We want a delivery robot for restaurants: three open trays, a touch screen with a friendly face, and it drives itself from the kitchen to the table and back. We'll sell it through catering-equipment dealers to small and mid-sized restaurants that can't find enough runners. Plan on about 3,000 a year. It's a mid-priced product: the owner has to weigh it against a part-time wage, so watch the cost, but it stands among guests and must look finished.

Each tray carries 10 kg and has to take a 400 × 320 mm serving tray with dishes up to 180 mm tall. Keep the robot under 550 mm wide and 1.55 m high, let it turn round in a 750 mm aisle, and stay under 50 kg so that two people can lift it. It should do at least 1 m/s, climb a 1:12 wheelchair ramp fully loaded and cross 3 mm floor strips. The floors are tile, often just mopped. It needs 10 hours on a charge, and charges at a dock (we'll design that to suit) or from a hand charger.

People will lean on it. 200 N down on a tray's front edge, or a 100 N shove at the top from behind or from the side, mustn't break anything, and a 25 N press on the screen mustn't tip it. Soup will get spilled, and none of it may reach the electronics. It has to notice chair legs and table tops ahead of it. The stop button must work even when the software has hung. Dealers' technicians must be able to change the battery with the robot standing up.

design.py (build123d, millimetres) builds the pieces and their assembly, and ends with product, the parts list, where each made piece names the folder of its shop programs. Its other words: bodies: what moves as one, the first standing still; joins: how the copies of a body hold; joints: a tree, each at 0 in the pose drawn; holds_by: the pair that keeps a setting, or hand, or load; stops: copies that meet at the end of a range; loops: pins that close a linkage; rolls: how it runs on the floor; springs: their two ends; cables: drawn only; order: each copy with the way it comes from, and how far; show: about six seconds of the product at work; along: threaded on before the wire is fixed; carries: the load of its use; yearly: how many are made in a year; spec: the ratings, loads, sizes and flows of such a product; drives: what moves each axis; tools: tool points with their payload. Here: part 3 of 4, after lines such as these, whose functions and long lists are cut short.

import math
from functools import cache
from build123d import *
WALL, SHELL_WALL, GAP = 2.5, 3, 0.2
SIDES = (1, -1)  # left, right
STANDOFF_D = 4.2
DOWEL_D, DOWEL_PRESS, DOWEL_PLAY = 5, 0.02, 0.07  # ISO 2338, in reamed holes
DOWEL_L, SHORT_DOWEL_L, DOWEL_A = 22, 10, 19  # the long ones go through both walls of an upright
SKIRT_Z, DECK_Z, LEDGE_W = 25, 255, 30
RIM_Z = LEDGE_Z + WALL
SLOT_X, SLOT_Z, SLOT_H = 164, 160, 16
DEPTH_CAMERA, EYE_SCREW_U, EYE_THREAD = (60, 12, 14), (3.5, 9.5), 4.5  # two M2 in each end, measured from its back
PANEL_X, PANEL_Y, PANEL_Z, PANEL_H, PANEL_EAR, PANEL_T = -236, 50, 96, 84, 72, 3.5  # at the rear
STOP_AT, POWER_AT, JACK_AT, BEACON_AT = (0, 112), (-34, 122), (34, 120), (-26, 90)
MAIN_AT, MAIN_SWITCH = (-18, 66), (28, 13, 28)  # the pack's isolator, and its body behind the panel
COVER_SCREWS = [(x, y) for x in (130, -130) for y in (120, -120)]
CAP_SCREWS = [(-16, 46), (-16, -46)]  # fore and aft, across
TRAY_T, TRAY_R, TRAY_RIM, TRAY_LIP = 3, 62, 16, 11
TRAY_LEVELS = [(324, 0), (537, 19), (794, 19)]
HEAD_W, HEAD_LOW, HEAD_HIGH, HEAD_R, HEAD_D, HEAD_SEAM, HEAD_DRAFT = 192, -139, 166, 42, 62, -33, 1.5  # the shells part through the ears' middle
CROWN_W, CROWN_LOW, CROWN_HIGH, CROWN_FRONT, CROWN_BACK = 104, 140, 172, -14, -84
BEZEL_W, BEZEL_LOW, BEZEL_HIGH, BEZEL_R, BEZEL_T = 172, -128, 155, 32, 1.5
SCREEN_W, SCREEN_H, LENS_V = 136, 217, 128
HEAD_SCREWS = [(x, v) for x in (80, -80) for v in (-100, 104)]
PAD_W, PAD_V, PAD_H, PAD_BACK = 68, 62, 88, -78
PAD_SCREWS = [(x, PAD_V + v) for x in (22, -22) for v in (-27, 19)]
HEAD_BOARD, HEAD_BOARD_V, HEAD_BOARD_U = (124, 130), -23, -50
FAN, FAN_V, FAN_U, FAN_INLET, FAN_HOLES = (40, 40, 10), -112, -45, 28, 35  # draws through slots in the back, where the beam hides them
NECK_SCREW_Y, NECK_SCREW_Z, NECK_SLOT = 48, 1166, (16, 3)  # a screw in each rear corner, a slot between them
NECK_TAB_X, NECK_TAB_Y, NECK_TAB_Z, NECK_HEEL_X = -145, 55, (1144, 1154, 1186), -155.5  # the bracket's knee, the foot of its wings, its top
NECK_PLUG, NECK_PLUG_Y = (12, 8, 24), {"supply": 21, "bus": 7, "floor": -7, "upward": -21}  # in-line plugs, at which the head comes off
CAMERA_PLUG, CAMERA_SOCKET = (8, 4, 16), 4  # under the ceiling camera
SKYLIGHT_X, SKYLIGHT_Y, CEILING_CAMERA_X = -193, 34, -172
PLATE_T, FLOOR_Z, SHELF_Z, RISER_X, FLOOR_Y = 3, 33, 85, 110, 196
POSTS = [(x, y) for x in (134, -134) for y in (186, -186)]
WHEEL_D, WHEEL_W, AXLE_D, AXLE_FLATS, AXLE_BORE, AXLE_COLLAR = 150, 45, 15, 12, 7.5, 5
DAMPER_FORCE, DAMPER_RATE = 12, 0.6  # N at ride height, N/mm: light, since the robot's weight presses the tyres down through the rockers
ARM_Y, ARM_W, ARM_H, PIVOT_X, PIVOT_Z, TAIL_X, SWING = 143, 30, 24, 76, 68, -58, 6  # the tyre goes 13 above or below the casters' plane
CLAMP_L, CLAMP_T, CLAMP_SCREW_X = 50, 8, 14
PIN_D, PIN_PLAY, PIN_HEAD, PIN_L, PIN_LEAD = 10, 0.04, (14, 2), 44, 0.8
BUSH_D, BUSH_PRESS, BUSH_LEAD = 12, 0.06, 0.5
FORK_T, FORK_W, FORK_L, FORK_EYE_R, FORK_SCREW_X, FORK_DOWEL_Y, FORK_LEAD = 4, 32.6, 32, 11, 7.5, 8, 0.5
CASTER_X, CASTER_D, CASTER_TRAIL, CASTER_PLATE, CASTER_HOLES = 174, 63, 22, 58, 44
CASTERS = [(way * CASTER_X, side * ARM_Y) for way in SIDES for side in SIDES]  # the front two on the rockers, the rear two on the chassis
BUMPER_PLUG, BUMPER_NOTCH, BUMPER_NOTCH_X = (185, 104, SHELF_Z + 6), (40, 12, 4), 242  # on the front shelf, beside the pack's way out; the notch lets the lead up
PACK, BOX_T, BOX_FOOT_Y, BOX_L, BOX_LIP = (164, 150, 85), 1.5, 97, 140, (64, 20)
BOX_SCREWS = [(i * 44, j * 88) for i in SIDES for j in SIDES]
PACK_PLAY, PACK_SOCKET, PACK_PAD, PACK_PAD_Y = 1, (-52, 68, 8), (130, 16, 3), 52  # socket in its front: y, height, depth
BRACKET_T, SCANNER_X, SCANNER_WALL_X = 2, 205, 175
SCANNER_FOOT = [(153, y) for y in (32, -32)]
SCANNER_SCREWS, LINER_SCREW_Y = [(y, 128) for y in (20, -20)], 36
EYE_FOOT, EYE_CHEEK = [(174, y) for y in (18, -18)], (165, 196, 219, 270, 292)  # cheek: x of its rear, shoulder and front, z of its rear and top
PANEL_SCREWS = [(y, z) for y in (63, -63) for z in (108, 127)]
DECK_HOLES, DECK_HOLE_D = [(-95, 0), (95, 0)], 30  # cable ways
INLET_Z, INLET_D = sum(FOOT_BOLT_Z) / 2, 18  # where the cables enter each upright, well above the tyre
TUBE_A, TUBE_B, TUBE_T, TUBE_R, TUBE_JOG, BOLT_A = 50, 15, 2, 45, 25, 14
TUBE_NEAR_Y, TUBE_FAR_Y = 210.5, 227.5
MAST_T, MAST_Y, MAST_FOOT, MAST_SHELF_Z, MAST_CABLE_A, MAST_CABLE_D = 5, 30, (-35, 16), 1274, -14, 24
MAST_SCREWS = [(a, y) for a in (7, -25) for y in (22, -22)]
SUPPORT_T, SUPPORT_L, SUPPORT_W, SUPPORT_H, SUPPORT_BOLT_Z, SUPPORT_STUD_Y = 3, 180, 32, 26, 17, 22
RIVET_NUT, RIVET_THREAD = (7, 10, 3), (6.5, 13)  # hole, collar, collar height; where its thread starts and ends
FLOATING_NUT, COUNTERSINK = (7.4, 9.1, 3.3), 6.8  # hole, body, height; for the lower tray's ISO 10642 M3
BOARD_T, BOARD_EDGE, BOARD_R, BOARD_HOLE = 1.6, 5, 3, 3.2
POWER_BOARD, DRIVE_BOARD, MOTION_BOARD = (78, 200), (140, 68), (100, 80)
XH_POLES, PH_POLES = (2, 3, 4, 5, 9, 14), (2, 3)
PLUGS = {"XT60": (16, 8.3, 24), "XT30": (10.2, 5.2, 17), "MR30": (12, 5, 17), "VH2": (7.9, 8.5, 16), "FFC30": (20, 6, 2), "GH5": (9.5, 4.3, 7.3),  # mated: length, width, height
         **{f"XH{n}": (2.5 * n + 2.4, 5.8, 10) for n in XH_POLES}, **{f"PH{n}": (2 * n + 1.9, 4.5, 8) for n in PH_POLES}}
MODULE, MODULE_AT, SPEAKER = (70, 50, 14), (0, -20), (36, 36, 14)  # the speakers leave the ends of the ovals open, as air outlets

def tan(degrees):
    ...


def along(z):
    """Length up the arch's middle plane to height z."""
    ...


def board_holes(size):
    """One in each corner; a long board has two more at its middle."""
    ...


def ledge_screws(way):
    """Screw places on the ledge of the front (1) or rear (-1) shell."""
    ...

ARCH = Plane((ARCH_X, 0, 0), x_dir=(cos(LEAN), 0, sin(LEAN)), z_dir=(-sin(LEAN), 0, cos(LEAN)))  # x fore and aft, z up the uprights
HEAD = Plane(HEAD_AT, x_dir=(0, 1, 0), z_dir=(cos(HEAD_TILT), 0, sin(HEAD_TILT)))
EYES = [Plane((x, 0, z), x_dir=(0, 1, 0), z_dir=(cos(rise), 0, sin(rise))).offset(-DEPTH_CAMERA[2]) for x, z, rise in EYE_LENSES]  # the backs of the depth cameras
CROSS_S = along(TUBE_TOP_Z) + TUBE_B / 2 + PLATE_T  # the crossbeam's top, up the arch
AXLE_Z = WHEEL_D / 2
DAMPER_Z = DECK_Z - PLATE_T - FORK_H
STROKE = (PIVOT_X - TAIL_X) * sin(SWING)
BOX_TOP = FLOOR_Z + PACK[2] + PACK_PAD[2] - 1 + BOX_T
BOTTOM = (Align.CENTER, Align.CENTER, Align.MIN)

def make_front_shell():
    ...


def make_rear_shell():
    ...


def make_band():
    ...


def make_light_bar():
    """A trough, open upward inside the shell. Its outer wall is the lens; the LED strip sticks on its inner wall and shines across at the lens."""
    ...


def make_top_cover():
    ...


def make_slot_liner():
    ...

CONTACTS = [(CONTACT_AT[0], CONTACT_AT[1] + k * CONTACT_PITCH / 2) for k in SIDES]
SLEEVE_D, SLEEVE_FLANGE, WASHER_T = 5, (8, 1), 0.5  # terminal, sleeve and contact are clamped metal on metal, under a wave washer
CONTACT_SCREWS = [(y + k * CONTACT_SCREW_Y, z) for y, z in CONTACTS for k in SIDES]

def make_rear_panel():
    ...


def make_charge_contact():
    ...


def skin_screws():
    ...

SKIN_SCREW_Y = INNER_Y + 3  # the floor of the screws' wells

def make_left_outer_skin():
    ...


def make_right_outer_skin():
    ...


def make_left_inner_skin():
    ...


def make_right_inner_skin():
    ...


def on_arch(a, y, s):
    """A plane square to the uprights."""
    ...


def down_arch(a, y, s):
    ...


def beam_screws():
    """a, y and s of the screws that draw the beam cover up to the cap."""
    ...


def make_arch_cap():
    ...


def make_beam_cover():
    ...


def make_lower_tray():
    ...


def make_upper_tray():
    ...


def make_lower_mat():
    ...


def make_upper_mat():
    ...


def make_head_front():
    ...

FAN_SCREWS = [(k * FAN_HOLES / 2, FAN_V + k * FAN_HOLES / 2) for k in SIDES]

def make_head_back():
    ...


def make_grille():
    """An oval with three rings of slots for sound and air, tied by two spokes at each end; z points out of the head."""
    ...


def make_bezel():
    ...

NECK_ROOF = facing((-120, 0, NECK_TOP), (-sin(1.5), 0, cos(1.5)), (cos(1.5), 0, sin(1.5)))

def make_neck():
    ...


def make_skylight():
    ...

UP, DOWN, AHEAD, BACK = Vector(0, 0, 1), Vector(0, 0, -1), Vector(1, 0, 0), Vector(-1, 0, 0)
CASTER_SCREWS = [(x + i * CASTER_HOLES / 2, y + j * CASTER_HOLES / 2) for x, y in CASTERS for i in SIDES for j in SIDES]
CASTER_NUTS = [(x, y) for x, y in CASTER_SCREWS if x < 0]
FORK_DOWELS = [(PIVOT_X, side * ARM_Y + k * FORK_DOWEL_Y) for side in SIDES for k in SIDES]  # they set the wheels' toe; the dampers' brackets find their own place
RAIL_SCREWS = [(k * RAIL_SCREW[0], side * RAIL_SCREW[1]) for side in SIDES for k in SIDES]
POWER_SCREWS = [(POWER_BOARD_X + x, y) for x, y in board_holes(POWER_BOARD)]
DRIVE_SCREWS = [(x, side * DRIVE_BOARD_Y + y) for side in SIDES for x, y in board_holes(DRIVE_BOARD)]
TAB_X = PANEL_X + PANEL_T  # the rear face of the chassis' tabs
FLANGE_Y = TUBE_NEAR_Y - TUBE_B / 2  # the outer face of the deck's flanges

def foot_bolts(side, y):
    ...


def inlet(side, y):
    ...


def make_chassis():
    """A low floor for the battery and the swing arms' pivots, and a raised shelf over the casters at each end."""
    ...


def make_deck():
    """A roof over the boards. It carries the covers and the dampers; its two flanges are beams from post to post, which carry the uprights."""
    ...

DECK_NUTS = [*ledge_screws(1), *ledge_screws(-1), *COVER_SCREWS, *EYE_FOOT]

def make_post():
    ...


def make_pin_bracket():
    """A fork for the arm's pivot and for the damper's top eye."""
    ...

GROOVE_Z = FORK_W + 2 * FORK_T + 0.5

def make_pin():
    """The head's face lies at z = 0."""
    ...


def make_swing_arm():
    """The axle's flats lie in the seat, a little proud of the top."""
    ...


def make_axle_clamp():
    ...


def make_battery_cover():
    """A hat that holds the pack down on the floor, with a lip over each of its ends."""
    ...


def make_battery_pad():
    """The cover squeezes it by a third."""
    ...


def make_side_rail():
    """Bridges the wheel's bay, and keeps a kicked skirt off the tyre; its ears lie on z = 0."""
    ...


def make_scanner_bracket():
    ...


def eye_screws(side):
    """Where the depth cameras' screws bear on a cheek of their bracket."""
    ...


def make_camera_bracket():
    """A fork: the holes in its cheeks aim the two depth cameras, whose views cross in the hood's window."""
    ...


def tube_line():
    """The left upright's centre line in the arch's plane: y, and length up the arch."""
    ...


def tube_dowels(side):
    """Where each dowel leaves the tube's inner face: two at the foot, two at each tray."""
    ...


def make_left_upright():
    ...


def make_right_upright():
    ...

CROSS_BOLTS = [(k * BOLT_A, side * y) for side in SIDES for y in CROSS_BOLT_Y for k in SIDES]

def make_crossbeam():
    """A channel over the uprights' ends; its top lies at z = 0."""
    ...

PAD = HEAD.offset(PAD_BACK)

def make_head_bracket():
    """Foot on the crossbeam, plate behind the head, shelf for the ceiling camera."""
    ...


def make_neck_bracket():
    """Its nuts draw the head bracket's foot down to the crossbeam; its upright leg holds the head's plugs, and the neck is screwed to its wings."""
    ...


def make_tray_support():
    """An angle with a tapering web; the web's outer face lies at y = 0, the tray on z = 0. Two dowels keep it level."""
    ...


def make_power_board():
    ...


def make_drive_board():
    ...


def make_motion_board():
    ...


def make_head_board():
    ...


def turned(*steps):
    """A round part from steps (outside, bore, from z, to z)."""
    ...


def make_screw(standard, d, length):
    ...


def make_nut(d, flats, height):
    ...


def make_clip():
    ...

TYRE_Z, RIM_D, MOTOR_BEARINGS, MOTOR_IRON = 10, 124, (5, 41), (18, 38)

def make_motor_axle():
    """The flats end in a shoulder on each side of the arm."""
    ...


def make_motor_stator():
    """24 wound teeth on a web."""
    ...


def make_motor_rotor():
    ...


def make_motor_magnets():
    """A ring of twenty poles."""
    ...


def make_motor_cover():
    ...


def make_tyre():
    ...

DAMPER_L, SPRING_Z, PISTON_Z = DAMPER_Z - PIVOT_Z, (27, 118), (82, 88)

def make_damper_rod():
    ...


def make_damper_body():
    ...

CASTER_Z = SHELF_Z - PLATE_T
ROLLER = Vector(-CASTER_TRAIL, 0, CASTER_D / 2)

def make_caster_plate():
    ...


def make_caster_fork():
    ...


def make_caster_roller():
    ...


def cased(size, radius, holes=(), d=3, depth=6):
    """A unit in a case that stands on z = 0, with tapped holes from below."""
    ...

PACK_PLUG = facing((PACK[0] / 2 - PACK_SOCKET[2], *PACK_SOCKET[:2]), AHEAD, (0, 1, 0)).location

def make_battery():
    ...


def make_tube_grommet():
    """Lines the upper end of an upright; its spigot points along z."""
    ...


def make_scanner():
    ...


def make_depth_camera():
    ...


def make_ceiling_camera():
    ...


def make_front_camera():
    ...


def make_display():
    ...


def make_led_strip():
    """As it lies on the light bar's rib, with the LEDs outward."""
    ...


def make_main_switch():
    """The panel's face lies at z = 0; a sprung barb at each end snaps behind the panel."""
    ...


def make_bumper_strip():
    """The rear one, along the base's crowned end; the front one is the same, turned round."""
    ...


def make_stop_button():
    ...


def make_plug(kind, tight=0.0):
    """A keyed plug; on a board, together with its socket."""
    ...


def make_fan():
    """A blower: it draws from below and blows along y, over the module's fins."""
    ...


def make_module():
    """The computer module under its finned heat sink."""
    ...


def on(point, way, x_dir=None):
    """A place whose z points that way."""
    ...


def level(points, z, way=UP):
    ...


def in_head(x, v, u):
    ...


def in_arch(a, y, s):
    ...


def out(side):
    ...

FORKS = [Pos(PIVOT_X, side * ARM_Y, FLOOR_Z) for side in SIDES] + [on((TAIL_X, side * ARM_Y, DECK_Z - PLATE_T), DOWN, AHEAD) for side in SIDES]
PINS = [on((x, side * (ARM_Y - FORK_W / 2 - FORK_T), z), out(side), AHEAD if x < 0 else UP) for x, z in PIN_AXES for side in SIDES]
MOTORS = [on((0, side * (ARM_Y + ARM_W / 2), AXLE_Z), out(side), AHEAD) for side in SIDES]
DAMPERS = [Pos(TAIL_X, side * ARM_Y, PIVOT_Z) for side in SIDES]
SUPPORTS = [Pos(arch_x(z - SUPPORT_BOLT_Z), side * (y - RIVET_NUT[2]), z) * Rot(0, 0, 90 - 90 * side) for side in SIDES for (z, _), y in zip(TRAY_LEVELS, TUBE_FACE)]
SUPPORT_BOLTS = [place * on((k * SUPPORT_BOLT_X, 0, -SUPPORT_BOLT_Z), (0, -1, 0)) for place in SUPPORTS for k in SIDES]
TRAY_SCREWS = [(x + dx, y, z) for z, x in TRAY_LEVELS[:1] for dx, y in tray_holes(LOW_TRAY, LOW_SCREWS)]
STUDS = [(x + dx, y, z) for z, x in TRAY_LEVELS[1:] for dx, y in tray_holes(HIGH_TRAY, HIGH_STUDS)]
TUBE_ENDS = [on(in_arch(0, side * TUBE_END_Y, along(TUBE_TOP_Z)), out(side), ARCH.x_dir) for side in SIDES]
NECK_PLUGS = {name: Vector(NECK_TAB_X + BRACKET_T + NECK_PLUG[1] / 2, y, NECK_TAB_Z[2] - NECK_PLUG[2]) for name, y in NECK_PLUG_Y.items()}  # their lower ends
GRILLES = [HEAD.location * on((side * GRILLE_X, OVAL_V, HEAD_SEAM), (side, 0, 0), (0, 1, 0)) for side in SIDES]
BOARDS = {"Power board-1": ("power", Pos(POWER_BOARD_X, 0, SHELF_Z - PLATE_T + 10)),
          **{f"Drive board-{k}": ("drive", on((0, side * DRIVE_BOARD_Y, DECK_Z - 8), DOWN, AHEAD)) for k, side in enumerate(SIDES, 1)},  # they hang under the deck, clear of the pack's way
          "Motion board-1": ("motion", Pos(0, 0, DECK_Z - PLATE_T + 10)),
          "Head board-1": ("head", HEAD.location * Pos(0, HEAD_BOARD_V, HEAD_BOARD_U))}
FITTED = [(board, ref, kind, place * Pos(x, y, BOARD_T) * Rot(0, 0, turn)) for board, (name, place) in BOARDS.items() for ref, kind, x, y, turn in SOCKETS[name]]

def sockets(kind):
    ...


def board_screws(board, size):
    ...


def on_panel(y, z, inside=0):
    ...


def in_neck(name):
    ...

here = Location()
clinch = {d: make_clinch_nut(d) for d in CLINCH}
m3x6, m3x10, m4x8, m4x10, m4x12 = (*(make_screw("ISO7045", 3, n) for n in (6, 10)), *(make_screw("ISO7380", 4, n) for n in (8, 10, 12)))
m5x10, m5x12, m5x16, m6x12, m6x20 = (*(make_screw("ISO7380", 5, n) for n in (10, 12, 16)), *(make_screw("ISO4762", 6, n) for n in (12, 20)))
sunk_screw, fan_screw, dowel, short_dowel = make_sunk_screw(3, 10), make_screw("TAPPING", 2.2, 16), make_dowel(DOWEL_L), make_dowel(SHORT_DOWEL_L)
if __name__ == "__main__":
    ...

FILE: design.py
    m2x5, m5x8, depth_camera = make_screw("ISO7045", 2, 5), make_screw("ISO7380", 5, 8), make_depth_camera()
    post_screw, tapping, long_tapping = make_screw("ISO7380", 6, 16), make_screw("TAPPING", 2.9, 9.5), make_screw("TAPPING", 3.5, 13)
    tall_standoff, short_standoff = turned((STANDOFF_D, 3, 0, 10)), turned((STANDOFF_D, 3, 0, 8))
    post, fork, pin, clip, arm, clamp, support = make_post(), make_pin_bracket(), make_pin(), make_clip(), make_swing_arm(), make_axle_clamp(), make_tray_support()
    bush = turned((BUSH_D + BUSH_PRESS, PIN_D + 0.03, -9, 0), (18, PIN_D + 0.03, 0, 1))
    axle, stator, rotor, magnets, motor_cover, tyre = make_motor_axle(), make_motor_stator(), make_motor_rotor(), make_motor_magnets(), make_motor_cover(), make_tyre()
    encoder, inner_race, outer_race = turned((52, 19, MOTOR_IRON[0] - 2, MOTOR_IRON[0])), turned((20.4, AXLE_D, 0, 9)), turned((32, 20.5, 0, 9))
    damper_body, damper_rod, damper_spring = make_damper_body(), make_damper_rod(), turned((34, 28, 0, SPRING_Z[1] - SPRING_Z[0]))
    caster_plate, caster_fork, caster_roller = make_caster_plate(), make_caster_fork(), make_caster_roller()
    upper_tray, upper_mat, drive_board, contact, grille = make_upper_tray(), make_upper_mat(), make_drive_board(), make_charge_contact(), make_grille()
    rivet_nut = turned((RIVET_NUT[1], 5.3, -RIVET_NUT[2], 0), (RIVET_NUT[0], 5.3, -RIVET_THREAD[0], -RIVET_NUT[2]), (RIVET_NUT[0], 5, -RIVET_THREAD[1], -RIVET_THREAD[0]))
    stud, lock_nut, floating_nut = turned((4, 0, 0, 12)), make_nut(4, 7, 5), turned((FLOATING_NUT[0], 4, -0.9, 0), (FLOATING_NUT[1], 3, 0, FLOATING_NUT[2]))
    deck_bushing, inlet_bushing, mast_bushing = (turned((d, d - 3, -t, 0), (d + 4, d - 3, 0, 1.5)) for d, t in ((DECK_HOLE_D, PLATE_T + 2), (INLET_D, PLATE_T + TUBE_T), (MAST_CABLE_D, MAST_T + 2)))

    sleeve, wave_washer, panel_nut = turned((SLEEVE_D, 3.2, -PANEL_T, 0), (SLEEVE_FLANGE[0], 3.2, 0, SLEEVE_FLANGE[1])), turned((7, 3.2, 0, WASHER_T)), make_nut(12, 14, 2.5)
    plugs, neck_plug, speaker = {kind: make_plug(kind) for kind in PLUGS}, cased(NECK_PLUG, 1), cased(SPEAKER, 3)
    rail, battery_pad, tube_grommet, bumper = make_side_rail(), make_battery_pad(), make_tube_grommet(), make_bumper_strip()
    assembly = Compound(children=[
        here * make_chassis(),  # Chassis-1
        *[p * clinch[5] for p in level(CASTER_NUTS, SHELF_Z)],  # Caster nut
        *[p * clinch[4] for p in level(SCANNER_FOOT + RAIL_SCREWS, SHELF_Z - PLATE_T, DOWN)],  # Shelf nut
        *[on((TAB_X + PLATE_T, y, z), AHEAD) * clinch[4] for y, z in PANEL_SCREWS],  # Tab nut
        *[p * tall_standoff for p in level(POWER_SCREWS, SHELF_Z - PLATE_T)],  # Shelf standoff
        *[Pos(x, y) * caster_plate for x, y in CASTERS],  # Caster plate
        *[Pos(x, y) * caster_fork for x, y in CASTERS],  # Caster fork
        *[on(ROLLER + (x, y, 0), out(1)) * caster_roller for x, y in CASTERS],  # Caster roller
        *[p * m5x12 for p in level(CASTER_SCREWS, CASTER_Z - 3, DOWN)],  # Caster screw
        *[p * fork for p in FORKS],  # Pin bracket
        *[p * Pos(k * FORK_SCREW_X, 0, FORK_T) * clinch[5] for p in FORKS for k in SIDES],  # Bracket nut
        *[p * on((k * FORK_SCREW_X, 0, -PLATE_T), DOWN) * m5x10 for p in FORKS for k in SIDES],  # Bracket screw
        *[p * short_dowel for p in level(FORK_DOWELS, FLOOR_Z - PLATE_T - 1)],  # Bracket dowel
        *[Pos(PIVOT_X, side * ARM_Y, PIVOT_Z) * arm for side in SIDES],  # Swing arm
        *[on((x, side * ARM_Y + k * ARM_W / 2, PIVOT_Z), out(k)) * bush for side in SIDES for k in SIDES for x in (PIVOT_X, TAIL_X)],  # Bush
        *[p * pin for p in PINS],  # Pin
        *[p * Pos(0, 0, GROOVE_Z) * clip for p in PINS],  # Clip
        *[p * axle for p in MOTORS],  # Motor axle
        *[p * stator for p in MOTORS],  # Motor stator
        *[p * encoder for p in MOTORS],  # Motor encoder
        *[p * Pos(0, 0, z) * inner_race for p in MOTORS for z in MOTOR_BEARINGS],  # Motor inner race
        *[p * Pos(0, 0, z) * outer_race for p in MOTORS for z in MOTOR_BEARINGS],  # Motor outer race
        *[p * rotor for p in MOTORS],  # Motor rotor
        *[p * magnets for p in MOTORS],  # Motor magnets
        *[p * motor_cover for p in MOTORS],  # Motor cover
        *[p * tyre for p in MOTORS],  # Tyre
        *[Pos(0, side * ARM_Y, AXLE_Z + AXLE_FLATS / 2) * clamp for side in SIDES],  # Axle clamp
        *[Pos(k * CLAMP_SCREW_X, side * ARM_Y, AXLE_Z + AXLE_FLATS / 2 + CLAMP_T) * m6x20 for side in SIDES for k in SIDES],  # Clamp screw
        *[p * damper_body for p in DAMPERS],  # Damper body
        *[p * damper_rod for p in DAMPERS],  # Damper rod
        *[p * Pos(0, 0, SPRING_Z[0]) * damper_spring for p in DAMPERS],  # Damper spring
        *[Pos(0, 0, SHELF_Z) * Rot(0, 0, 90 - 90 * side) * rail for side in SIDES],  # Side rail
        *[p * m4x8 for p in level(RAIL_SCREWS, SHELF_Z + BRACKET_T)],  # Rail screw
        Pos(0, 0, FLOOR_Z) * make_battery(),  # Battery-1
        Pos(0, 0, FLOOR_Z) * PACK_PLUG * plugs["XT60"],  # Battery plug-1
        *[Pos(0, side * PACK_PAD_Y, BOX_TOP - BOX_T - PACK_PAD[2]) * battery_pad for side in SIDES],  # Battery pad
        here * make_battery_cover(),  # Battery cover-1
        *[p * clinch[5] for p in level(BOX_SCREWS, FLOOR_Z - PLATE_T, DOWN)],  # Battery cover nut
        *[p * m5x8 for p in level(BOX_SCREWS, FLOOR_Z + BOX_T)],  # Battery cover screw
        *[p * short_standoff for p in level(DRIVE_SCREWS, DECK_Z, DOWN)],  # Drive standoff
        BOARDS["Power board-1"][1] * make_power_board(),  # Power board-1
        *[BOARDS[name][1] * drive_board for name in ("Drive board-1", "Drive board-2")],  # Drive board
        BOARDS["Motion board-1"][1] * make_motion_board(),  # Motion board-1
        BOARDS["Head board-1"][1] * make_head_board(),  # Head board-1
        *[p * m3x6 for name, size in zip(BOARDS, (POWER_BOARD, DRIVE_BOARD, DRIVE_BOARD, MOTION_BOARD)) for p in board_screws(name, size)],  # Board screw
        *[p * plugs["XT60"] for p in sockets("XT60")],  # XT60 plug
        *[p * plugs["XT30"] for p in sockets("XT30")],  # XT30 plug
        *[p * plugs["MR30"] for p in sockets("MR30")],  # MR30 plug
        *[p * plugs["VH2"] for p in sockets("VH2")],  # VH2 plug
        *[p * plugs["XH2"] for p in sockets("XH2")],  # XH2 plug
        *[p * plugs["XH3"] for p in sockets("XH3")],  # XH3 plug
        *[p * plugs["XH4"] for p in sockets("XH4")],  # XH4 plug
        *[p * plugs["XH5"] for p in sockets("XH5")],  # XH5 plug
        *[p * plugs["XH9"] for p in sockets("XH9")],  # XH9 plug
        *[p * plugs["XH14"] for p in sockets("XH14")],  # XH14 plug
        *[p * plugs["PH2"] for p in sockets("PH2")],  # PH2 plug
        *[p * plugs["PH3"] for p in sockets("PH3")],  # PH3 plug
        *[p * plugs["GH5"] for p in sockets("GH5")],  # GH5 plug
        *[p * plugs["FFC30"] for p in sockets("FFC30")],  # FFC30 plug
        here * make_rear_panel(),  # Rear panel-1
        on_panel(*STOP_AT) * make_stop_button(),  # Stop button-1
        on_panel(*STOP_AT, 1) * make_nut(16, 19, 3),  # Stop button nut-1
        on_panel(*POWER_AT) * turned((10.5, 0, -20, -10), (12, 0, -10, 0), (15, 0, 0, 2), (9, 0, 2, 4)),  # Power button-1
        on_panel(*POWER_AT, 1) * panel_nut,  # Power button nut-1
        on_panel(*MAIN_AT) * make_main_switch(),  # Main switch-1
        on_panel(*BEACON_AT) * turned((10.5, 0, -18, -10), (12, 0, -10, 0), (15, 0, 0, 2)),  # Dock sensor-1
        on_panel(*BEACON_AT, 1) * panel_nut,  # Dock sensor nut-1
        on_panel(*JACK_AT) * turned((6.5, 0, -13, -8), (8, 5.6, -8, 0), (10, 5.6, 0, 2)),  # Charge socket-1
        on_panel(*JACK_AT, 1) * make_nut(8, 13, 4),  # Charge socket nut-1
        *[on_panel(y, z) * contact for y, z in CONTACTS],  # Charge contact
        *[on_panel(*p, 1) * sleeve for p in CONTACT_SCREWS],  # Contact sleeve
        *[on_panel(*p, 1) * Pos(0, 0, SLEEVE_FLANGE[1]) * wave_washer for p in CONTACT_SCREWS],  # Contact washer
        *[on_panel(*p, 1) * Pos(0, 0, SLEEVE_FLANGE[1] + WASHER_T) * m3x10 for p in CONTACT_SCREWS],  # Contact screw
        *[on_panel(y, z) * m4x10 for y, z in PANEL_SCREWS],  # Panel screw
        here * make_scanner_bracket(),  # Scanner bracket-1
        here * make_scanner(),  # Laser scanner-1
        here * make_slot_liner(),  # Slot liner-1
        *[on((SCANNER_WALL_X - BRACKET_T, y, z), BACK) * m4x8 for y, z in SCANNER_SCREWS],  # Scanner screw
        *[on((SCANNER_WALL_X - BRACKET_T, side * LINER_SCREW_Y, SLOT_Z), BACK) * tapping for side in SIDES],  # Liner screw
        *[p * m4x8 for p in level(SCANNER_FOOT, SHELF_Z + BRACKET_T) + level(EYE_FOOT, DECK_Z + BRACKET_T)],  # Sensor bracket screw
        *[p * post for p in level(POSTS, SHELF_Z)],  # Post
        *[p * post_screw for p in level(POSTS, SHELF_Z - PLATE_T, DOWN) + level(POSTS, DECK_Z)],  # Post screw
        here * make_deck(),  # Deck-1
        *[p * clinch[4] for p in level(DECK_NUTS, DECK_Z - PLATE_T, DOWN)],  # Deck nut
        *[on(p, out(-side)) * clinch[6] for side in SIDES for p in foot_bolts(side, FLANGE_Y - PLATE_T)],  # Flange nut
        *[p * tall_standoff for p in level(board_holes(MOTION_BOARD), DECK_Z - PLATE_T)],  # Deck standoff
        *[p * deck_bushing for p in level(DECK_HOLES, DECK_Z)],  # Deck bushing
        here * make_camera_bracket(),  # Camera bracket-1
        *[eye.location * depth_camera for eye in EYES],  # Depth camera
        *[on(p, out(side)) * m2x5 for side in SIDES for p in eye_screws(side)],  # Depth camera screw
        ARCH.location * make_left_upright(),  # Left upright-1
        ARCH.location * make_right_upright(),  # Right upright-1
        *[p * rivet_nut for p in SUPPORT_BOLTS],  # Rivet nut
        *[p * tube_grommet for p in TUBE_ENDS],  # Tube grommet
        *[on(p + out(side) * TUBE_B, out(-side)) * dowel for side in SIDES for p in tube_dowels(side)],  # Upright dowel
        *[on(inlet(side, FLANGE_Y - PLATE_T), out(-side)) * inlet_bushing for side in SIDES],  # Flange bushing
        *[on(p, out(side)) * m6x12 for side in SIDES for p in foot_bolts(side, FLANGE_Y + TUBE_T)],  # Foot bolt
        on_arch(0, 0, CROSS_S).location * make_crossbeam(),  # Crossbeam-1
        *[on_arch(a, y, CROSS_S).location * clinch[6] for a, y in CROSS_BOLTS],  # Crossbeam nut
        *[down_arch(a, y, CROSS_S - PLATE_T).location * clinch[4] for a, y in CAP_SCREWS],  # Cap nut
        *[down_arch(a, y, CROSS_S - PLATE_T - TUBE_T).location * m6x12 for a, y in CROSS_BOLTS],  # Crossbeam bolt
        here * make_front_shell(),  # Front shell-1
        here * make_rear_shell(),  # Rear shell-1
        here * make_light_bar(),  # Light bar-1
        here * make_led_strip(),  # LED strip-1
        *[Rot(0, 0, turn) * bumper for turn in (0, 180)],  # Bumper strip
        on(BUMPER_PLUG, AHEAD, UP) * neck_plug,  # Bumper plug-1
        here * make_band(),  # Band-1
        *[p * m4x12 for p in level(ledge_screws(1) + ledge_screws(-1), RIM_Z)],  # Shell screw
        here * make_top_cover(),  # Top cover-1
        *[p * m4x10 for p in level(COVER_SCREWS, DECK_Z + WALL)],  # Top cover screw
        here * make_left_inner_skin(),  # Left inner skin-1
        here * make_right_inner_skin(),  # Right inner skin-1
        ARCH.location * make_left_outer_skin(),  # Left outer skin-1
        ARCH.location * make_right_outer_skin(),  # Right outer skin-1
        *[on((x, side * SKIN_SCREW_Y, z), out(-side)) * tapping for side in SIDES for x, z in skin_screws()],  # Skin screw
        *[p * support for p in SUPPORTS],  # Tray support
        *[p * Pos(0, 0, SUPPORT_T) * m5x16 for p in SUPPORT_BOLTS],  # Support screw
        *[on((x, y, z - SUPPORT_T), DOWN) * floating_nut for x, y, z in TRAY_SCREWS],  # Support nut
        *[Pos(x, y, z + TRAY_T) * sunk_screw for x, y, z in TRAY_SCREWS],  # Tray screw
        Pos(TRAY_LEVELS[0][1], 0, TRAY_LEVELS[0][0]) * make_lower_tray(),  # Lower tray-1
        *[Pos(x, 0, z) * upper_tray for z, x in TRAY_LEVELS[1:]],  # Upper tray
        *[on((x, y, z + TRAY_T), DOWN) * stud for x, y, z in STUDS],  # Tray stud
        *[on((x, y, z - SUPPORT_T), DOWN, AHEAD) * lock_nut for x, y, z in STUDS],  # Tray nut
        Pos(TRAY_LEVELS[0][1], 0, TRAY_LEVELS[0][0] + TRAY_T) * make_lower_mat(),  # Lower mat-1
        *[Pos(x, 0, z + TRAY_T) * upper_mat for z, x in TRAY_LEVELS[1:]],  # Upper mat
        here * make_arch_cap(),  # Arch cap-1
        *[on_arch(a, y, CROSS_S + WALL).location * m4x8 for a, y in CAP_SCREWS],  # Cap screw
        here * make_beam_cover(),  # Beam cover-1
        *[down_arch(*p).location * tapping for p in beam_screws()],  # Beam screw
        here * make_head_bracket(),  # Head bracket-1
        here * make_neck_bracket(),  # Neck bracket-1
        *[on_arch(a, y, CROSS_S + MAST_T + BRACKET_T).location * clinch[5] for a, y in MAST_SCREWS],  # Head bracket nut
        *[on((NECK_TAB_X + BRACKET_T, side * NECK_SCREW_Y, NECK_SCREW_Z), AHEAD) * clinch[4] for side in SIDES],  # Neck nut
        *[p * mast_bushing for p in (on_arch(MAST_CABLE_A, 0, CROSS_S + MAST_T + BRACKET_T).location, PAD.location * on((0, PAD_V, -MAST_T), DOWN))],  # Neck bushing
        *[down_arch(a, y, CROSS_S - PLATE_T).location * m5x12 for a, y in MAST_SCREWS],  # Head bracket screw
        Pos(CEILING_CAMERA_X, 0, MAST_SHELF_Z) * make_ceiling_camera(),  # Ceiling camera-1
        *[on((CEILING_CAMERA_X, side * 12, MAST_SHELF_Z - MAST_T), DOWN) * m3x10 for side in SIDES],  # Ceiling camera screw
        on((CEILING_CAMERA_X, 0, MAST_SHELF_Z + CAMERA_SOCKET), DOWN, AHEAD) * Box(*CAMERA_PLUG, align=BOTTOM),  # Ceiling camera plug-1
        in_neck("supply") * neck_plug,  # Neck supply plug-1
        in_neck("bus") * neck_plug,  # Neck bus plug-1
        *[in_neck(name) * neck_plug for name in ("floor", "upward")],  # Neck camera plug
        HEAD.location * make_head_back(),  # Head back-1
        HEAD.location * make_head_front(),  # Head front-1
        *[p * tapping for p in board_screws("Head board-1", HEAD_BOARD)],  # Head board screw
        BOARDS["Head board-1"][1] * Pos(*MODULE_AT, BOARD_T) * make_module(),  # Computer module-1
        HEAD.location * Pos(0, FAN_V, FAN_U) * make_fan(),  # Fan-1
        *[HEAD.location * Pos(x, v, FAN_U + FAN[2]) * fan_screw for x, v in FAN_SCREWS],  # Fan screw
        *[p * grille for p in GRILLES],  # Grille
        *[p * on((0, 0, -1.5), DOWN, AHEAD) * speaker for p in GRILLES],  # Speaker
        HEAD.location * on((0, CROWN_HIGH - WALL - GAP, HEAD_SEAM), (0, -1, 0), AHEAD) * cased((76, 10, 3), 1),  # Microphone strip-1
        HEAD.location * Pos(0, 0, -BEZEL_T) * make_bezel(),  # Bezel-1
        HEAD.location * Pos(0, 0, -BEZEL_T) * make_display(),  # Display-1
        HEAD.location * Pos(0, LENS_V, -BEZEL_T) * make_front_camera(),  # Front camera-1
        *[HEAD.location * on((x, v, -20), DOWN) * tapping for x, v in HEAD_SCREWS],  # Head screw
        *[PAD.location * on((x, v, -MAST_T), DOWN) * long_tapping for x, v in PAD_SCREWS],  # Head mount screw
        here * make_neck(),  # Neck-1
        NECK_ROOF.offset(-1).location * make_skylight(),  # Skylight-1
        *[on((NECK_TAB_X - WALL, side * NECK_SCREW_Y, NECK_SCREW_Z), BACK) * m4x8 for side in SIDES],  # Neck screw
    ])


# ---------------------------------------------------------------- product
WHITE, BLACK, GREY, YELLOW, RED = "#f4f4f1 plastic", "#17171a plastic", "#3b3e44 plastic", "#f7a800 plastic", "#e52630 rubber"
NAMES = ("left", "right")


def copies(name, last, first=1):
    return [f"{name}-{k}" for k in range(first, last + 1)]


def share(name, count, k):
    """The k-th lot of so many copies."""
    return copies(name, count * (k + 1), count * k + 1)


def made(name, material, finish, **more):
    return {name: {"folder": name.lower().replace(" ", "_"), "material": material, "finish": finish, **more}}


def standard(what, *names):
    return {name: {"bought": what} for name in names}


def unit(what, material, finish, grams, **more):
    return {"bought": what, "material": material, "finish": finish, "grams": grams, **more}


def thread(d, pitch, start, end, male=False):
    return {"male": male, "d": d, "pitch": pitch, "from": list(start), "to": list(end)}


def put(names, way, travel=40):
    return {"put": [names] if isinstance(names, str) else names, "from": list(way), "travel": travel}


def bring(name, *moves):
    return {"put": [name], "path": [list(move) for move in moves]}


def group(name, first, *steps):
    return {"group": name, "steps": [{"put": [first] if isinstance(first, str) else first}, *steps]}


def motor_fixed(k):
    return [f"Motor {part}-{k + 1}" for part in ("axle", "stator", "encoder")] + share("Motor inner race", 2, k)


def motor_turning(k):
    return [f"{part}-{k + 1}" for part in ("Motor rotor", "Motor magnets", "Motor cover", "Tyre")] + share("Motor outer race", 2, k)


def plugs_on(board):
    return [f"{kind} plug-{sum(row[2] == kind for row in FITTED[:k + 1])}" for k, (name, _, kind, _) in enumerate(FITTED) if name == board]


def board_steps(board, way=UP, *more):
    return [group(board, board, put(plugs_on(board) + list(more), way, 30)), put("@" + board, way, 60)]


def fork_group(k):
    return group(f"bracket {k}", f"Pin bracket-{k}", put(share("Bracket nut", 2, k - 1), UP if k < 3 else DOWN, 50), *[put(share("Bracket dowel", 2, k - 1), DOWN, 15)] * (k < 3))


def pin_steps(k, side, way):
    return [put(f"Pin-{k}", out(-side), 50), put(f"Clip-{k}", way, 20)]


def suspension_steps(k, side):
    n, name = k + 1, NAMES[k]
    return [fork_group(n), put(f"@bracket {n}", UP), put(share("Bracket screw", 2, k), DOWN),
            group(f"{name} arm", f"Swing arm-{n}", put(share("Bush", 2, 2 * k), out(1), 15), put(share("Bush", 2, 2 * k + 1), out(-1), 15),
                  put(motor_fixed(k) + motor_turning(k), UP, 100), put(f"Axle clamp-{n}", UP), put(share("Clamp screw", 2, k), UP)),
            put(f"@{name} arm", UP, 120), *pin_steps(n, side, DOWN),
            group(f"{name} damper", [f"Damper {part}-{n}" for part in ("body", "rod", "spring")], fork_group(n + 2), put(f"@bracket {n + 2}", UP), *pin_steps(n + 4, side, BACK)),
            put(f"@{name} damper", UP, 100), *pin_steps(n + 2, side, BACK)]


def upper_tray_steps(k):
    name = f"Upper tray-{k + 1}"
    return [group(name, name, put(share("Tray stud", 4, k), UP, 20)), bring("@" + name, (0, 0, 20), (600, 0, 0)), put(share("Tray nut", 4, k), DOWN), bring(f"Upper mat-{k + 1}", (0, 0, 30), (600, 0, 0))]


def support_steps(k, side):
    """The lowest of the three has floating nuts."""
    low, *high = share("Tray support", 3, k)
    path = [list(out(-side * 5)), [0, 0, 60]]
    return [group(low, low, put(copies("Support nut", 4)[k::2], DOWN, 15)), {"put": ["@" + low], "path": path}, {"put": high, "path": path}, put(share("Support screw", 6, k), out(-side))]


def socket(board, ref, along_plug=0.0):
    """Where a lead leaves its plug."""
    kind, place = next((k, p) for name, r, k, p in FITTED if (name, r) == (board, ref))
    return (place * Pos(along_plug, 0, PLUGS[kind][2])).position


def lead(d, corners, finish="black rubber", start="frame"):
    """A cable through corners, each rounded as widely as its straights allow, up to five diameters."""
    spots = [Vector(p) for p in corners]
    ways = [(b - a).normalized() for a, b in zip(spots, spots[1:])]
    room = [(b - a).length * (0.9 if k in (0, len(ways) - 1) else 0.49) for k, (a, b) in enumerate(zip(spots, spots[1:]))]
    through = [(spots[0], ways[0])]
    for k in range(1, len(ways)):
        back = min(5 * d * tan(ways[k - 1].get_angle(ways[k]) / 2), room[k - 1], room[k])
        through += [(spots[k] - ways[k - 1] * back, ways[k - 1]), (spots[k] + ways[k] * back, ways[k])]
    through.append((spots[-1], ways[-1]))
    return {"d": d, "finish": finish, "through": [[start if k < 2 else "frame", [round(v, 1) for v in p], [round(v, 3) for v in way]] for k, (p, way) in enumerate(through)]}


def over(point, z):
    """Straight up or down from a plug to a height."""
    return [point, (point.X, point.Y, z)]


def from_motion(ref, hole, dx, dy, z, along_plug=0.0, top=289):
    """From a plug of the motion board down through the deck."""
    x, y = DECK_HOLES[hole][0] + dx, dy
    return [*over(socket("Motion board-1", ref, along_plug), top), (x, y, top), (x, y, z)]


def from_pack(dx, dy, z):
    """From the pack's plug to the side of its cover, clear of its way out."""
    return [*over(PACK_LEAD + (dx, dy, 0), z), (PACK_LEAD.X + dx, -95, z)]


def to_head(ref, u=-20, along_plug=0.0):
    plug = HEAD.to_local_coords(socket("Head board-1", ref, along_plug))
    return [in_head(plug.X, plug.Y, u), in_head(*plug)]


def up_the_arch(side, a, plug):
    """Through the deck's flange into an upright, along it, and up through the crossbeam to a plug in the neck."""
    line, low, end = tube_line(), along(INLET_Z - 18), NECK_PLUGS[plug]
    return [in_arch(a, side * 125, low), in_arch(a, side * (FLANGE_Y - 23), low), in_arch(a, side * TUBE_NEAR_Y, along(INLET_Z + 7)), *[in_arch(a, side * y, s) for y, s in line[1:-1]],
            in_arch(a, side * 42, line[-1][1] - 2), in_arch(a + MAST_CABLE_A, end.Y / 3, line[-1][1] - 4), in_arch(a + MAST_CABLE_A, end.Y / 3, along(1126)), end - UP * 12, end]


def pigtail(plug, x, v, ref, u=-16):
    """From a plug in the neck, through the pad, to the head board."""
    top = NECK_PLUGS[plug] + UP * NECK_PLUG[2]
    return [top, top + UP * 10, in_head(x, PAD_V + v, -102), in_head(x, PAD_V + v, u), *to_head(ref, u)]


def motor_leads(k, side):
    """The phases, 3 x 1 mm2, and the sensors' lead leave the axle side by side, and loop up to their board."""
    board, end = f"Drive board-{k + 1}", side * (ARM_Y - ARM_W / 2 - AXLE_COLLAR)
    return [lead(d, [(x, end, AXLE_Z), (x, side * 103, AXLE_Z), (x, side * 103, top), *over(socket(board, ref), top)[::-1]], finish, f"{NAMES[k]} arm")
            for d, x, top, ref, finish in ((4.4, 1.5, 196, "J2", "black rubber"), (3, -2.2, 206, "J3", "grey rubber"))]


HUB_MOTOR = "hub motor 150 x 45, brushless, 24 V 150 W, 5 N m rated, 9 N m peak, 1024-line encoder, Hall sensors, thermistor"
DAMPER = f"coil-over damper with rubber end stops, {2 * STROKE:.0f} stroke, 1 N s/mm, {DAMPER_RATE} N/mm; at mid-stroke 149 eye to eye and {DAMPER_FORCE} N"
CASTER = "swivel castor 63 x 24, ball bearings, polyurethane tread, 50 kg"
POWER, MOTION, POLES = "Power board-1", "Motion board-1", ((1, "red rubber"), (-1, "black rubber"))
PACK_LEAD = (Pos(0, 0, FLOOR_Z) * PACK_PLUG * Pos(0, 0, PLUGS["XT60"][2] - 5)).position + UP * (PLUGS["XT60"][1] / 2)  # the leads leave the angled plug upward
MAIN_TABS = [Vector(PANEL_X + MAIN_SWITCH[2] - 4, MAIN_AT[0] + y, MAIN_AT[1] + MAIN_SWITCH[1] / 2) for y in (7, 0)]  # insulated flag terminals
FLAT = HEAD.to_local_coords(socket("Head board-1", "J9"))
ARCH_UP, HEAD_OUT = ARCH.z_dir, HEAD.z_dir
HEAD_PLUGS = ["Neck supply plug-1", "Neck bus plug-1", *copies("Neck camera plug", 2)]

product = {
    "name": "Restaurant delivery robot",
    "yearly": 3000,
    "pieces": {
        **made("Front shell", "ABS", GREY), **made("Rear shell", "ABS", GREY), **made("Band", "PC-ABS", WHITE), **made("Top cover", "ABS", BLACK),
        **made("Slot liner", "ABS", BLACK), **made("Rear panel", "ABS V0", BLACK), **made("Light bar", "PC", "#58a8ff plastic"),
        **made("Left outer skin", "PC-ABS", WHITE), **made("Right outer skin", "PC-ABS", WHITE), **made("Arch cap", "PC-ABS", WHITE), **made("Neck", "PC-ABS", WHITE),
        **made("Left inner skin", "PC-ABS", BLACK), **made("Right inner skin", "PC-ABS", BLACK), **made("Beam cover", "PC-ABS", BLACK),
        **made("Head front", "PC-ABS", YELLOW), **made("Head back", "PC-ABS", YELLOW), **made("Grille", "ABS", BLACK),
        **made("Bezel", "PC", "#08080a plastic"), **made("Skylight", "PC", "#23202a plastic"),
        **made("Lower tray", "aluminium 5052-H32", "black paint"), **made("Upper tray", "aluminium 5052-H32", "black paint"), **made("Tray support", "aluminium 5052-H32", "black paint"),
        **made("Lower mat", "silicone", RED), **made("Upper mat", "silicone", RED),
        **made("Chassis", "mild steel S235", "zinc steel"), **made("Deck", "mild steel S235", "zinc steel"), **made("Crossbeam", "mild steel S235", "zinc steel"),

        **made("Left upright", "mild steel S235", "zinc steel"), **made("Right upright", "mild steel S235", "zinc steel"), **made("Head bracket", "mild steel S235", "zinc steel"),
        **made("Pin bracket", "mild steel S235", "zinc steel"), **made("Axle clamp", "mild steel S235", "zinc steel"),
        **made("Battery cover", "galvanised steel DX51D", "zinc steel"),
        **made("Scanner bracket", "galvanised steel DX51D", "zinc steel"), **made("Camera bracket", "galvanised steel DX51D", "zinc steel"), **made("Neck bracket", "galvanised steel DX51D", "zinc steel"),
        **made("Side rail", "galvanised steel DX51D", "zinc steel"),
        **made("Post", "free-cutting steel 11SMnPb30", "zinc steel"), **made("Pin", "stainless steel 303", "stainless steel"),
        **made("Swing arm", "aluminium 6061-T6", "aluminium"), **made("Charge contact", "brass C360", "nickel"), **made("Battery pad", "foam", "dark grey foam"),
        **made("Power board", "FR4", "green"), **made("Drive board", "FR4", "green"), **made("Motion board", "FR4", "green"), **made("Head board", "FR4", "green"),
        **standard("CLINCH M4", "Shelf nut", "Tab nut", "Deck nut", "Cap nut", "Neck nut"), **standard("CLINCH M5", "Caster nut", "Battery cover nut", "Bracket nut", "Head bracket nut"),
        **standard("CLINCH M6", "Flange nut", "Crossbeam nut"), **standard("STANDOFF M3x10", "Shelf standoff", "Deck standoff"), **standard("STANDOFF M3x8", "Drive standoff"),
        **standard("STUD M4x12", "Tray stud"), **standard("ISO10511 M4", "Tray nut"), **standard("DIN6799 8", "Clip"),
        **standard("ISO7045 M2x5", "Depth camera screw"), **standard("ISO7045 M3x6", "Board screw"), **standard("ISO7045 M3x10", "Contact screw", "Ceiling camera screw"),
        **standard("DIN137 M3", "Contact washer"), **standard("ISO10642 M3x10", "Tray screw"), **standard("TAPPING 2.2x16", "Fan screw"),
        **standard(f"ISO2338 {DOWEL_D}x{DOWEL_L}", "Upright dowel"), **standard(f"ISO2338 {DOWEL_D}x{SHORT_DOWEL_L}", "Bracket dowel"),
        **standard("ISO7380 M4x8", "Scanner screw", "Sensor bracket screw", "Rail screw", "Cap screw"), "Neck screw": {"bought": "ISO7380 M4x8", "finish": "white paint"}, **standard("ISO7380 M4x10", "Panel screw", "Top cover screw"),
        **standard("ISO7380 M4x12", "Shell screw"), **standard("ISO7380 M5x8", "Battery cover screw"), **standard("ISO7380 M5x10", "Bracket screw"),
        **standard("ISO7380 M5x12", "Caster screw", "Head bracket screw"), **standard("ISO7380 M5x16", "Support screw"), **standard("ISO7380 M6x16", "Post screw"),
        **standard("ISO4762 M6x12", "Foot bolt", "Crossbeam bolt"), **standard("ISO4762 M6x20", "Clamp screw"),
        **standard("TAPPING 2.9x9.5", "Liner screw", "Skin screw", "Beam screw", "Head screw", "Head board screw"), **standard("TAPPING 3.5x13", "Head mount screw"),
        **standard("JACK 5.5x2.1", "Charge socket"), **standard("ISO4035 M8x1", "Charge socket nut"),
        "Motor axle": unit(HUB_MOTOR, "steel", "steel", 125), "Motor stator": unit(HUB_MOTOR, "steel", "copper", 850), "Motor encoder": unit(HUB_MOTOR, "FR4", "green plastic", 10),
        "Motor inner race": unit(HUB_MOTOR, "steel", "steel", 10), "Motor outer race": unit(HUB_MOTOR, "steel", "steel", 20),  # bearings 6002-2RS
        "Motor rotor": unit(HUB_MOTOR, "steel", "black paint", 760), "Motor magnets": unit(HUB_MOTOR, "steel", "nickel", 175),
        "Motor cover": unit(HUB_MOTOR, "aluminium", "black paint", 115), "Tyre": unit(HUB_MOTOR, "rubber", "black rubber", 420),
        "Damper body": unit(DAMPER, "aluminium", "black paint", 85), "Damper rod": unit(DAMPER, "steel", "steel", 90), "Damper spring": unit(DAMPER, "spring steel", "red paint", 50),
        "Caster plate": unit(CASTER, "steel", "zinc steel", 120), "Caster fork": unit(CASTER, "steel", "zinc steel", 110), "Caster roller": unit(CASTER, "PA6", "grey plastic", 90),
        "Bush": unit("flanged polymer plain bearing 10 x 12 x 10", "acetal (POM)", "dark grey plastic", 1),
        "Rivet nut": unit("blind rivet nut M5 with a 3 mm spacer head", "steel", "zinc steel", 3, threads=[thread(5, 0.8, (0, 0, -RIVET_THREAD[0]), (0, 0, -RIVET_THREAD[1]))]),
        "Support nut": unit("self-clinching floating nut M3 with a knurled shank, 0.8 of float", "steel", "zinc steel", 1.5, threads=[thread(3, 0.5, (0, 0, 0), (0, 0, FLOATING_NUT[2]))]),
        "Contact sleeve": unit("flanged compression limiter M3 x 3.5", "brass", "nickel", 0.7),
        "Flange bushing": unit("nylon snap bushing, cable grommet for an 18 hole", "PA6", "black plastic", 1),
        "Deck bushing": unit("nylon snap bushing, cable grommet for a 30 hole", "PA6", "black plastic", 1),
        "Neck bushing": unit("nylon snap bushing, cable grommet for a 24 hole", "PA6", "black plastic", 1),
        "Tube grommet": unit("ribbed nylon tube insert, cable grommet for 50 x 15 x 2 tube", "PA6", "black plastic", 2),
        "Battery plug": unit("XT60I cable plug, angled, 60 A, with a data pin", "PA6", "yellow plastic", 5),
        "Neck supply plug": unit("two-pole in-line connector, 5 A, latching, in a self-adhesive holder", "PA6", "black plastic", 3),
        "Neck bus plug": unit("three-pole in-line connector, latching, in a self-adhesive holder", "PA6", "white plastic", 3),
        "Neck camera plug": unit("shielded USB in-line connector in a self-adhesive holder", "PA6", "grey plastic", 4),
        "Ceiling camera plug": unit("keyed five-pole cable plug for USB and its shield, 1.25 pitch, with boot", "PA6", "white plastic", 0.5),
        "Battery": unit("lithium-ion battery pack 7S8P 25.2 V 24 Ah with protection board (BMS), thermistor, 40 A fuse, one-wire data output and XT60I socket", "PVC", "blue plastic", 3600),
        "Laser scanner": unit("2D time-of-flight lidar sensor 5 V 2 W", "PC", "#101012 plastic", 170, threads=[thread(4, 0.7, (SCANNER_WALL_X, *p), (SCANNER_WALL_X + 8, *p)) for p in SCANNER_SCREWS]),
        "Depth camera": unit("USB depth camera module, 87 x 58 degrees, 5 V 2 W", "aluminium", "#0c0c0e plastic", 20,
                             threads=[thread(2, 0.4, (k * DEPTH_CAMERA[0] / 2, 0, u), (k * (DEPTH_CAMERA[0] / 2 - EYE_THREAD), 0, u)) for k in SIDES for u in EYE_SCREW_U]),
        "Ceiling camera": unit("USB infrared camera module, 120 degrees, 5 V 1 W", "ABS", "black plastic", 20, threads=[thread(3, 0.5, (0, y, 0), (0, y, 7)) for y in (12, -12)]),
        "Front camera": unit("USB camera module 5 V 0.5 W", "ABS", "#2a3040 plastic", 3),
        "Display": unit("10.1 inch touch display 1200 x 1920, two eDP lanes and USB touch on a 30-way flat cable, 12 V 4 W", "glass", "#1d3f8f plastic", 260),
        "Computer module": unit("eight-core computer module with Wi-Fi, 4G, aerials and heat sink, 3.3 V 8 W", "aluminium", "aluminium", 90),
        "Fan": unit("blower fan 40 x 40 x 10, ball bearing, with tacho, 5 V 0.6 W", "PBT-GF30", "black plastic", 12),
        "Microphone strip": unit("USB six-microphone array 5 V 0.3 W", "FR4", "black plastic", 6),
        "Speaker": unit("boxed loudspeaker 36 x 36, 4 ohm 3 W", "ABS", "black plastic", 22),
        "LED strip": unit("self-adhesive LED strip, blue, 5 V 1 W", "FR4", "white plastic", 4),
        "Stop button": unit("emergency stop switch 16 mm, latching, two closed contacts, 30 V 3 A", "PC", "#d81e1e plastic", 18, threads=[thread(16, 1, (0, 0, 0), (0, 0, -10), True)]),
        "Stop button nut": unit("panel nut M16x1", "brass", "nickel", 3, threads=[thread(16, 1, (0, 0, 0), (0, 0, 3))]),
        "Bumper strip": unit("self-adhesive rubber safety contact strip 260 x 20 x 15, 8 mm of give after contact, two wires, 8.2 kohm end resistor", "rubber", "black rubber", 70),
        "Bumper plug": unit("two-pole in-line connector, latching, in a self-adhesive holder", "PA6", "black plastic", 3),
        "Main switch": unit("sealed snap-in rocker switch, battery isolator, 32 V DC 30 A", "PA6", "black plastic", 16),
        "Power button": unit("momentary push button switch 12 mm, 36 V 2 A", "stainless steel", "stainless steel", 9, threads=[thread(12, 0.75, (0, 0, 0), (0, 0, -10), True)]),
        "Dock sensor": unit("infrared receiver for the dock's beacon, M12 barrel, 5 V", "PC", "#101012 plastic", 5, threads=[thread(12, 0.75, (0, 0, 0), (0, 0, -10), True)]),
        **{name: unit("panel nut M12x0.75", "brass", "nickel", 1, threads=[thread(12, 0.75, (0, 0, 0), (0, 0, 2.5))]) for name in ("Power button nut", "Dock sensor nut")},
        "XT60 plug": unit("XT60 connector, board socket and plug, 60 A", "PA6", "yellow plastic", 7), "XT30 plug": unit("XT30 connector, board socket and plug, 30 A", "PA6", "yellow plastic", 2),
        "MR30 plug": unit("MR30 three-pole connector, board socket and plug, 30 A", "PA6", "yellow plastic", 3),
        **{f"XH{n} plug": unit(f"JST XH connector, {n} poles, board socket and plug, 3 A", "PA6", "white plastic", n / 4) for n in XH_POLES},
        **{f"PH{n} plug": unit(f"JST PH connector, {n} poles, board socket and plug, 2 A", "PA6", "white plastic", n / 5) for n in PH_POLES},
        "VH2 plug": unit("JST VH connector, 2 poles, board socket and plug, 10 A", "PA6", "white plastic", 1.5),
        "GH5 plug": unit("JST GH connector, 5 poles for USB and its shield, latching, board socket and plug, 1 A", "PA6", "white plastic", 0.4),
        "FFC30 plug": unit("flat cable connector, 30 ways, 0.5 pitch, with flip lock", "PA6", "black plastic", 0.4),
    },
    "bodies": {
        "frame": [],
        **{f"{name} arm": [f"Swing arm-{k + 1}", f"Axle clamp-{k + 1}", *share("Clamp screw", 2, k), *share("Bush", 4, k), *motor_fixed(k),
                           f"Caster plate-{k + 1}", *share("Caster screw", 4, k)] for k, name in enumerate(NAMES)},
        **{f"{name} wheel": motor_turning(k) for k, name in enumerate(NAMES)},
        **{f"{name} damper": [f"Damper body-{k + 1}", f"Damper spring-{k + 1}"] for k, name in enumerate(NAMES)},
        **{f"{name} rod": [f"Damper rod-{k + 1}", f"Pin-{k + 3}", f"Clip-{k + 3}"] for k, name in enumerate(NAMES)},
        **{f"caster {k}": [f"Caster fork-{k}"] for k in range(1, 5)},
        **{f"roller {k}": [f"Caster roller-{k}"] for k in range(1, 5)},
    },
    # Machine screws have a locking patch, which is not drawn
    "joins": [
        # Clinch nuts, standoffs and studs are pressed in and keyed by their knurl and undercut, which are not drawn, nor is a stud's flush head
        *[[copy, host, "press"] for host, names in (
            ("Chassis-1", copies("Caster nut", 8) + copies("Battery cover nut", 4) + copies("Shelf nut", 6) + copies("Tab nut", 4) + copies("Shelf standoff", 6)),
            ("Deck-1", copies("Deck nut", len(DECK_NUTS)) + copies("Flange nut", 8) + copies("Deck standoff", 4) + copies("Drive standoff", 8) + copies("Deck bushing", 2) + copies("Flange bushing", 2)),
            ("Battery-1", ["Battery plug-1"]), ("Ceiling camera-1", ["Ceiling camera plug-1"]),
            *[(f"{name.title()} upright-1", [f"Tube grommet-{k + 1}", *share("Upright dowel", 8, k)]) for k, name in enumerate(NAMES)], ("Crossbeam-1", copies("Crossbeam nut", 8) + copies("Cap nut", 2)),
            ("Neck bracket-1", copies("Head bracket nut", 4) + copies("Neck nut", 2) + ["Neck bushing-1"]), ("Head bracket-1", ["Neck bushing-2"]),
            *[(f"Pin bracket-{k + 1}", share("Bracket nut", 2, k)) for k in range(4)], *[(f"Swing arm-{k + 1}", share("Bush", 4, k)) for k in range(2)],
            *[(f"Pin bracket-{k + 1}", share("Bracket dowel", 2, k)) for k in range(2)], *[(f"Tray support-{3 * k + 1}", copies("Support nut", 4)[k::2]) for k in range(2)],
            *[(f"Upper tray-{k + 1}", share("Tray stud", 4, k)) for k in range(2)]) for copy in names],
        *[[copy, f"{name.title()} upright-1", "crimp"] for k, name in enumerate(NAMES) for copy in share("Rivet nut", 6, k)],
        # Each plug is drawn as one with its socket: only the socket is soldered, and the plug pulls off
        *[[plug, board, "solder"] for board in BOARDS for plug in plugs_on(board)], ["Computer module-1", "Head board-1", "solder"],
        *[[a, b, "glue"] for a, b in (("Bezel-1", "Head front-1"), ("Display-1", "Head front-1"), ("Front camera-1", "Bezel-1"), ("Skylight-1", "Neck-1"),
                                      ("Speaker-1", "Grille-1"), ("Speaker-2", "Grille-2"), ("Microphone strip-1", "Head back-1"), ("Light bar-1", "Rear shell-1"),
                                      ("LED strip-1", "Light bar-1"), ("Battery pad-1", "Battery-1"), ("Battery pad-2", "Battery-1"),
                                      *[(plug, "Neck bracket-1") for plug in HEAD_PLUGS])],
        ["Main switch-1", "Rear panel-1", "snap"],
        ["Bumper strip-1", "Rear shell-1", "glue"], ["Bumper strip-2", "Front shell-1", "glue"], ["Bumper plug-1", "Chassis-1", "glue"],
        ["Lower mat-1", "Lower tray-1", "rests"], ["Upper mat-1", "Upper tray-1", "rests"], ["Upper mat-2", "Upper tray-2", "rests"],
    ],
    "joints": [
        *[joint for name, side in zip(NAMES, SIDES) for joint in (
            {"name": f"{name} suspension", "type": "hinge", "on": "frame", "moves": f"{name} arm", "at": [PIVOT_X, side * ARM_Y, PIVOT_Z], "axis": [0, 1, 0], "range": [-SWING, SWING],
             "holds_by": "load"},  # it stands on its tyre and its caster, and the floor moves it
            {"name": f"{name} wheel", "type": "hinge", "on": f"{name} arm", "moves": f"{name} wheel", "at": [0, side * (ARM_Y + ARM_W / 2 + TYRE_Z + WHEEL_W / 2), AXLE_Z], "axis": [0, 1, 0]},
            {"name": f"{name} damper eye", "type": "hinge", "on": "frame", "moves": f"{name} damper", "at": [TAIL_X, side * ARM_Y, DAMPER_Z], "axis": [0, 1, 0]},
            {"name": f"{name} damper stroke", "type": "slide", "on": f"{name} damper", "moves": f"{name} rod", "at": [TAIL_X, side * ARM_Y, PIVOT_Z + PISTON_Z[0]], "axis": [0, 0, 1]})],
        *[joint for k, ((x, y), host) in enumerate(zip(CASTERS, ("left arm", "right arm", "frame", "frame")), 1) for joint in (
            {"name": f"swivel {k}", "type": "hinge", "on": host, "moves": f"caster {k}", "at": [x, y, 73], "axis": [0, 0, 1]},
            {"name": f"roller {k}", "type": "hinge", "on": f"caster {k}", "moves": f"roller {k}", "at": [x - CASTER_TRAIL, y, CASTER_D / 2], "axis": [0, 1, 0]})],
    ],
    "loops": [{"between": [f"{name} rod", f"{name} arm"], "at": [TAIL_X, side * ARM_Y, PIVOT_Z], "axis": [0, 1, 0]} for name, side in zip(NAMES, SIDES)],
    "stops": [{"joint": f"{name} suspension", "at": end, "between": [f"Damper rod-{k}", f"Damper body-{k}"]} for k, name in enumerate(NAMES, 1) for end in (-SWING, SWING)],
    "springs": [{"copy": f"Damper spring-{k + 1}", "from": [f"{name} rod", [TAIL_X, side * ARM_Y, PIVOT_Z + SPRING_Z[0]]], "to": [f"{name} damper", [TAIL_X, side * ARM_Y, PIVOT_Z + SPRING_Z[1]]]}
                for k, (name, side) in enumerate(zip(NAMES, SIDES))],
    # There is no friction brake, as is usual with hub motors: the boards brake and hold the wheels by current, and the stop button shorts the windings.
    # Stopped by the button it creeps on a ramp, and switched off it can be pushed: it is parked on the level.
    "drives": [{"joint": f"{name} wheel", "by": [f"Motor stator-{k}", f"Motor rotor-{k}"], "rated": 5, "peak": 9, "speed": 917, "brake": False} for k, name in enumerate(NAMES, 1)],
    "rolls": {"along": [1, 0, 0], "wheels": [["left wheel", "Tyre-1"], ["right wheel", "Tyre-2"], *[[f"roller {k}", f"Caster roller-{k}"] for k in range(1, 5)]]},
    "tools": [{"on": name, "at": [x, 0, z + TRAY_T], "payload_kg": 10} for name, (z, x) in zip(("Lower tray-1", "Upper tray-1", "Upper tray-2"), TRAY_LEVELS)],
    "carries": [{"on": [name], "newtons": 98} for name in ("Lower tray-1", "Upper tray-1", "Upper tray-2")],
    # Rails:  battery 25.2 V, 40 A fuse in the pack, 30 A on the board: pack > main switch > XT60 > power board. The dock's contacts (5 A) and the charge socket (3 A) feed it 29.4 V through blocking diodes.
    #         drive 25.2 V, 2 x 6 A rated, 2 x 14 A peak: precharge relay and 10 ohm, then the main relay > XT30, 2 x 2.5 mm2 > each drive board, which has a clamp diode.
    #         12 V 3 A: power board > left upright > neck plug > head board (display; converters: 3.3 V for the module, 5 V for amplifier, fan, cameras and microphones);
    #         and power board > motion board > drive boards, whose controllers and gates it keeps alive when the relays are open.
    #         5 V 3 A: power board > motion board (scanner, dock sensor, LED strip).
    # On/off: the main switch isolates the pack for service and shipping. The power button only signals: it starts a soft-start transistor ahead of both converters (0.6 A of inrush),
    #         which the motion board then holds on. At the next press, or on a flat pack, that board has the computer shut down over CAN, and only then lets go.
    # Stop:   the button's first contact feeds both relays' coils. Its second is the RUN line to all three controllers and to the gates of both bridges: without it they enable the drivers and short the windings.
    #         A comparator on the power board opens both lines when a bumper strip is pressed or its lead is broken.
    #         The motion board reads the drive rail back to find a welded contact, and closes the relays again only on a new command, and never with a charger connected.
    # Loads:  each hub motor: three phases from its drive board's MR30, each with a two-way shunt; encoder, Hall sensors and thermistor to its nine-pole plug.
    #         drive boards and head board: CAN from the motion board. Scanner, dock sensor: to the motion board. Pack data, dock and socket voltages: power board > motion board.
    #         both depth cameras: shielded USB up the right upright > neck plugs > head board. Ceiling camera, front camera, microphones, speakers, fan and display: each to its plug on the head board.
    # The base's cables are plugged in before the shells go on; those of the arch are drawn through the uprights, and get their housings, before the beam cover.
    # The head is closed on the bench with five pigtails, which go through the pad and are plugged in before the neck goes on.
    # Each cable is one jacket for all its cores; ring terminals and cable ties are not drawn
    "cables": [
        lead(3.6, [*from_pack(0, 3.6, 140), (-105, -95, 140), (-160, MAIN_TABS[0].Y, 170), *over(MAIN_TABS[0], 170)[::-1]], "red rubber"),
        lead(3.6, [*over(MAIN_TABS[1], 156), *over(socket(POWER, "J1", 3.6), 146)[::-1]], "red rubber"),
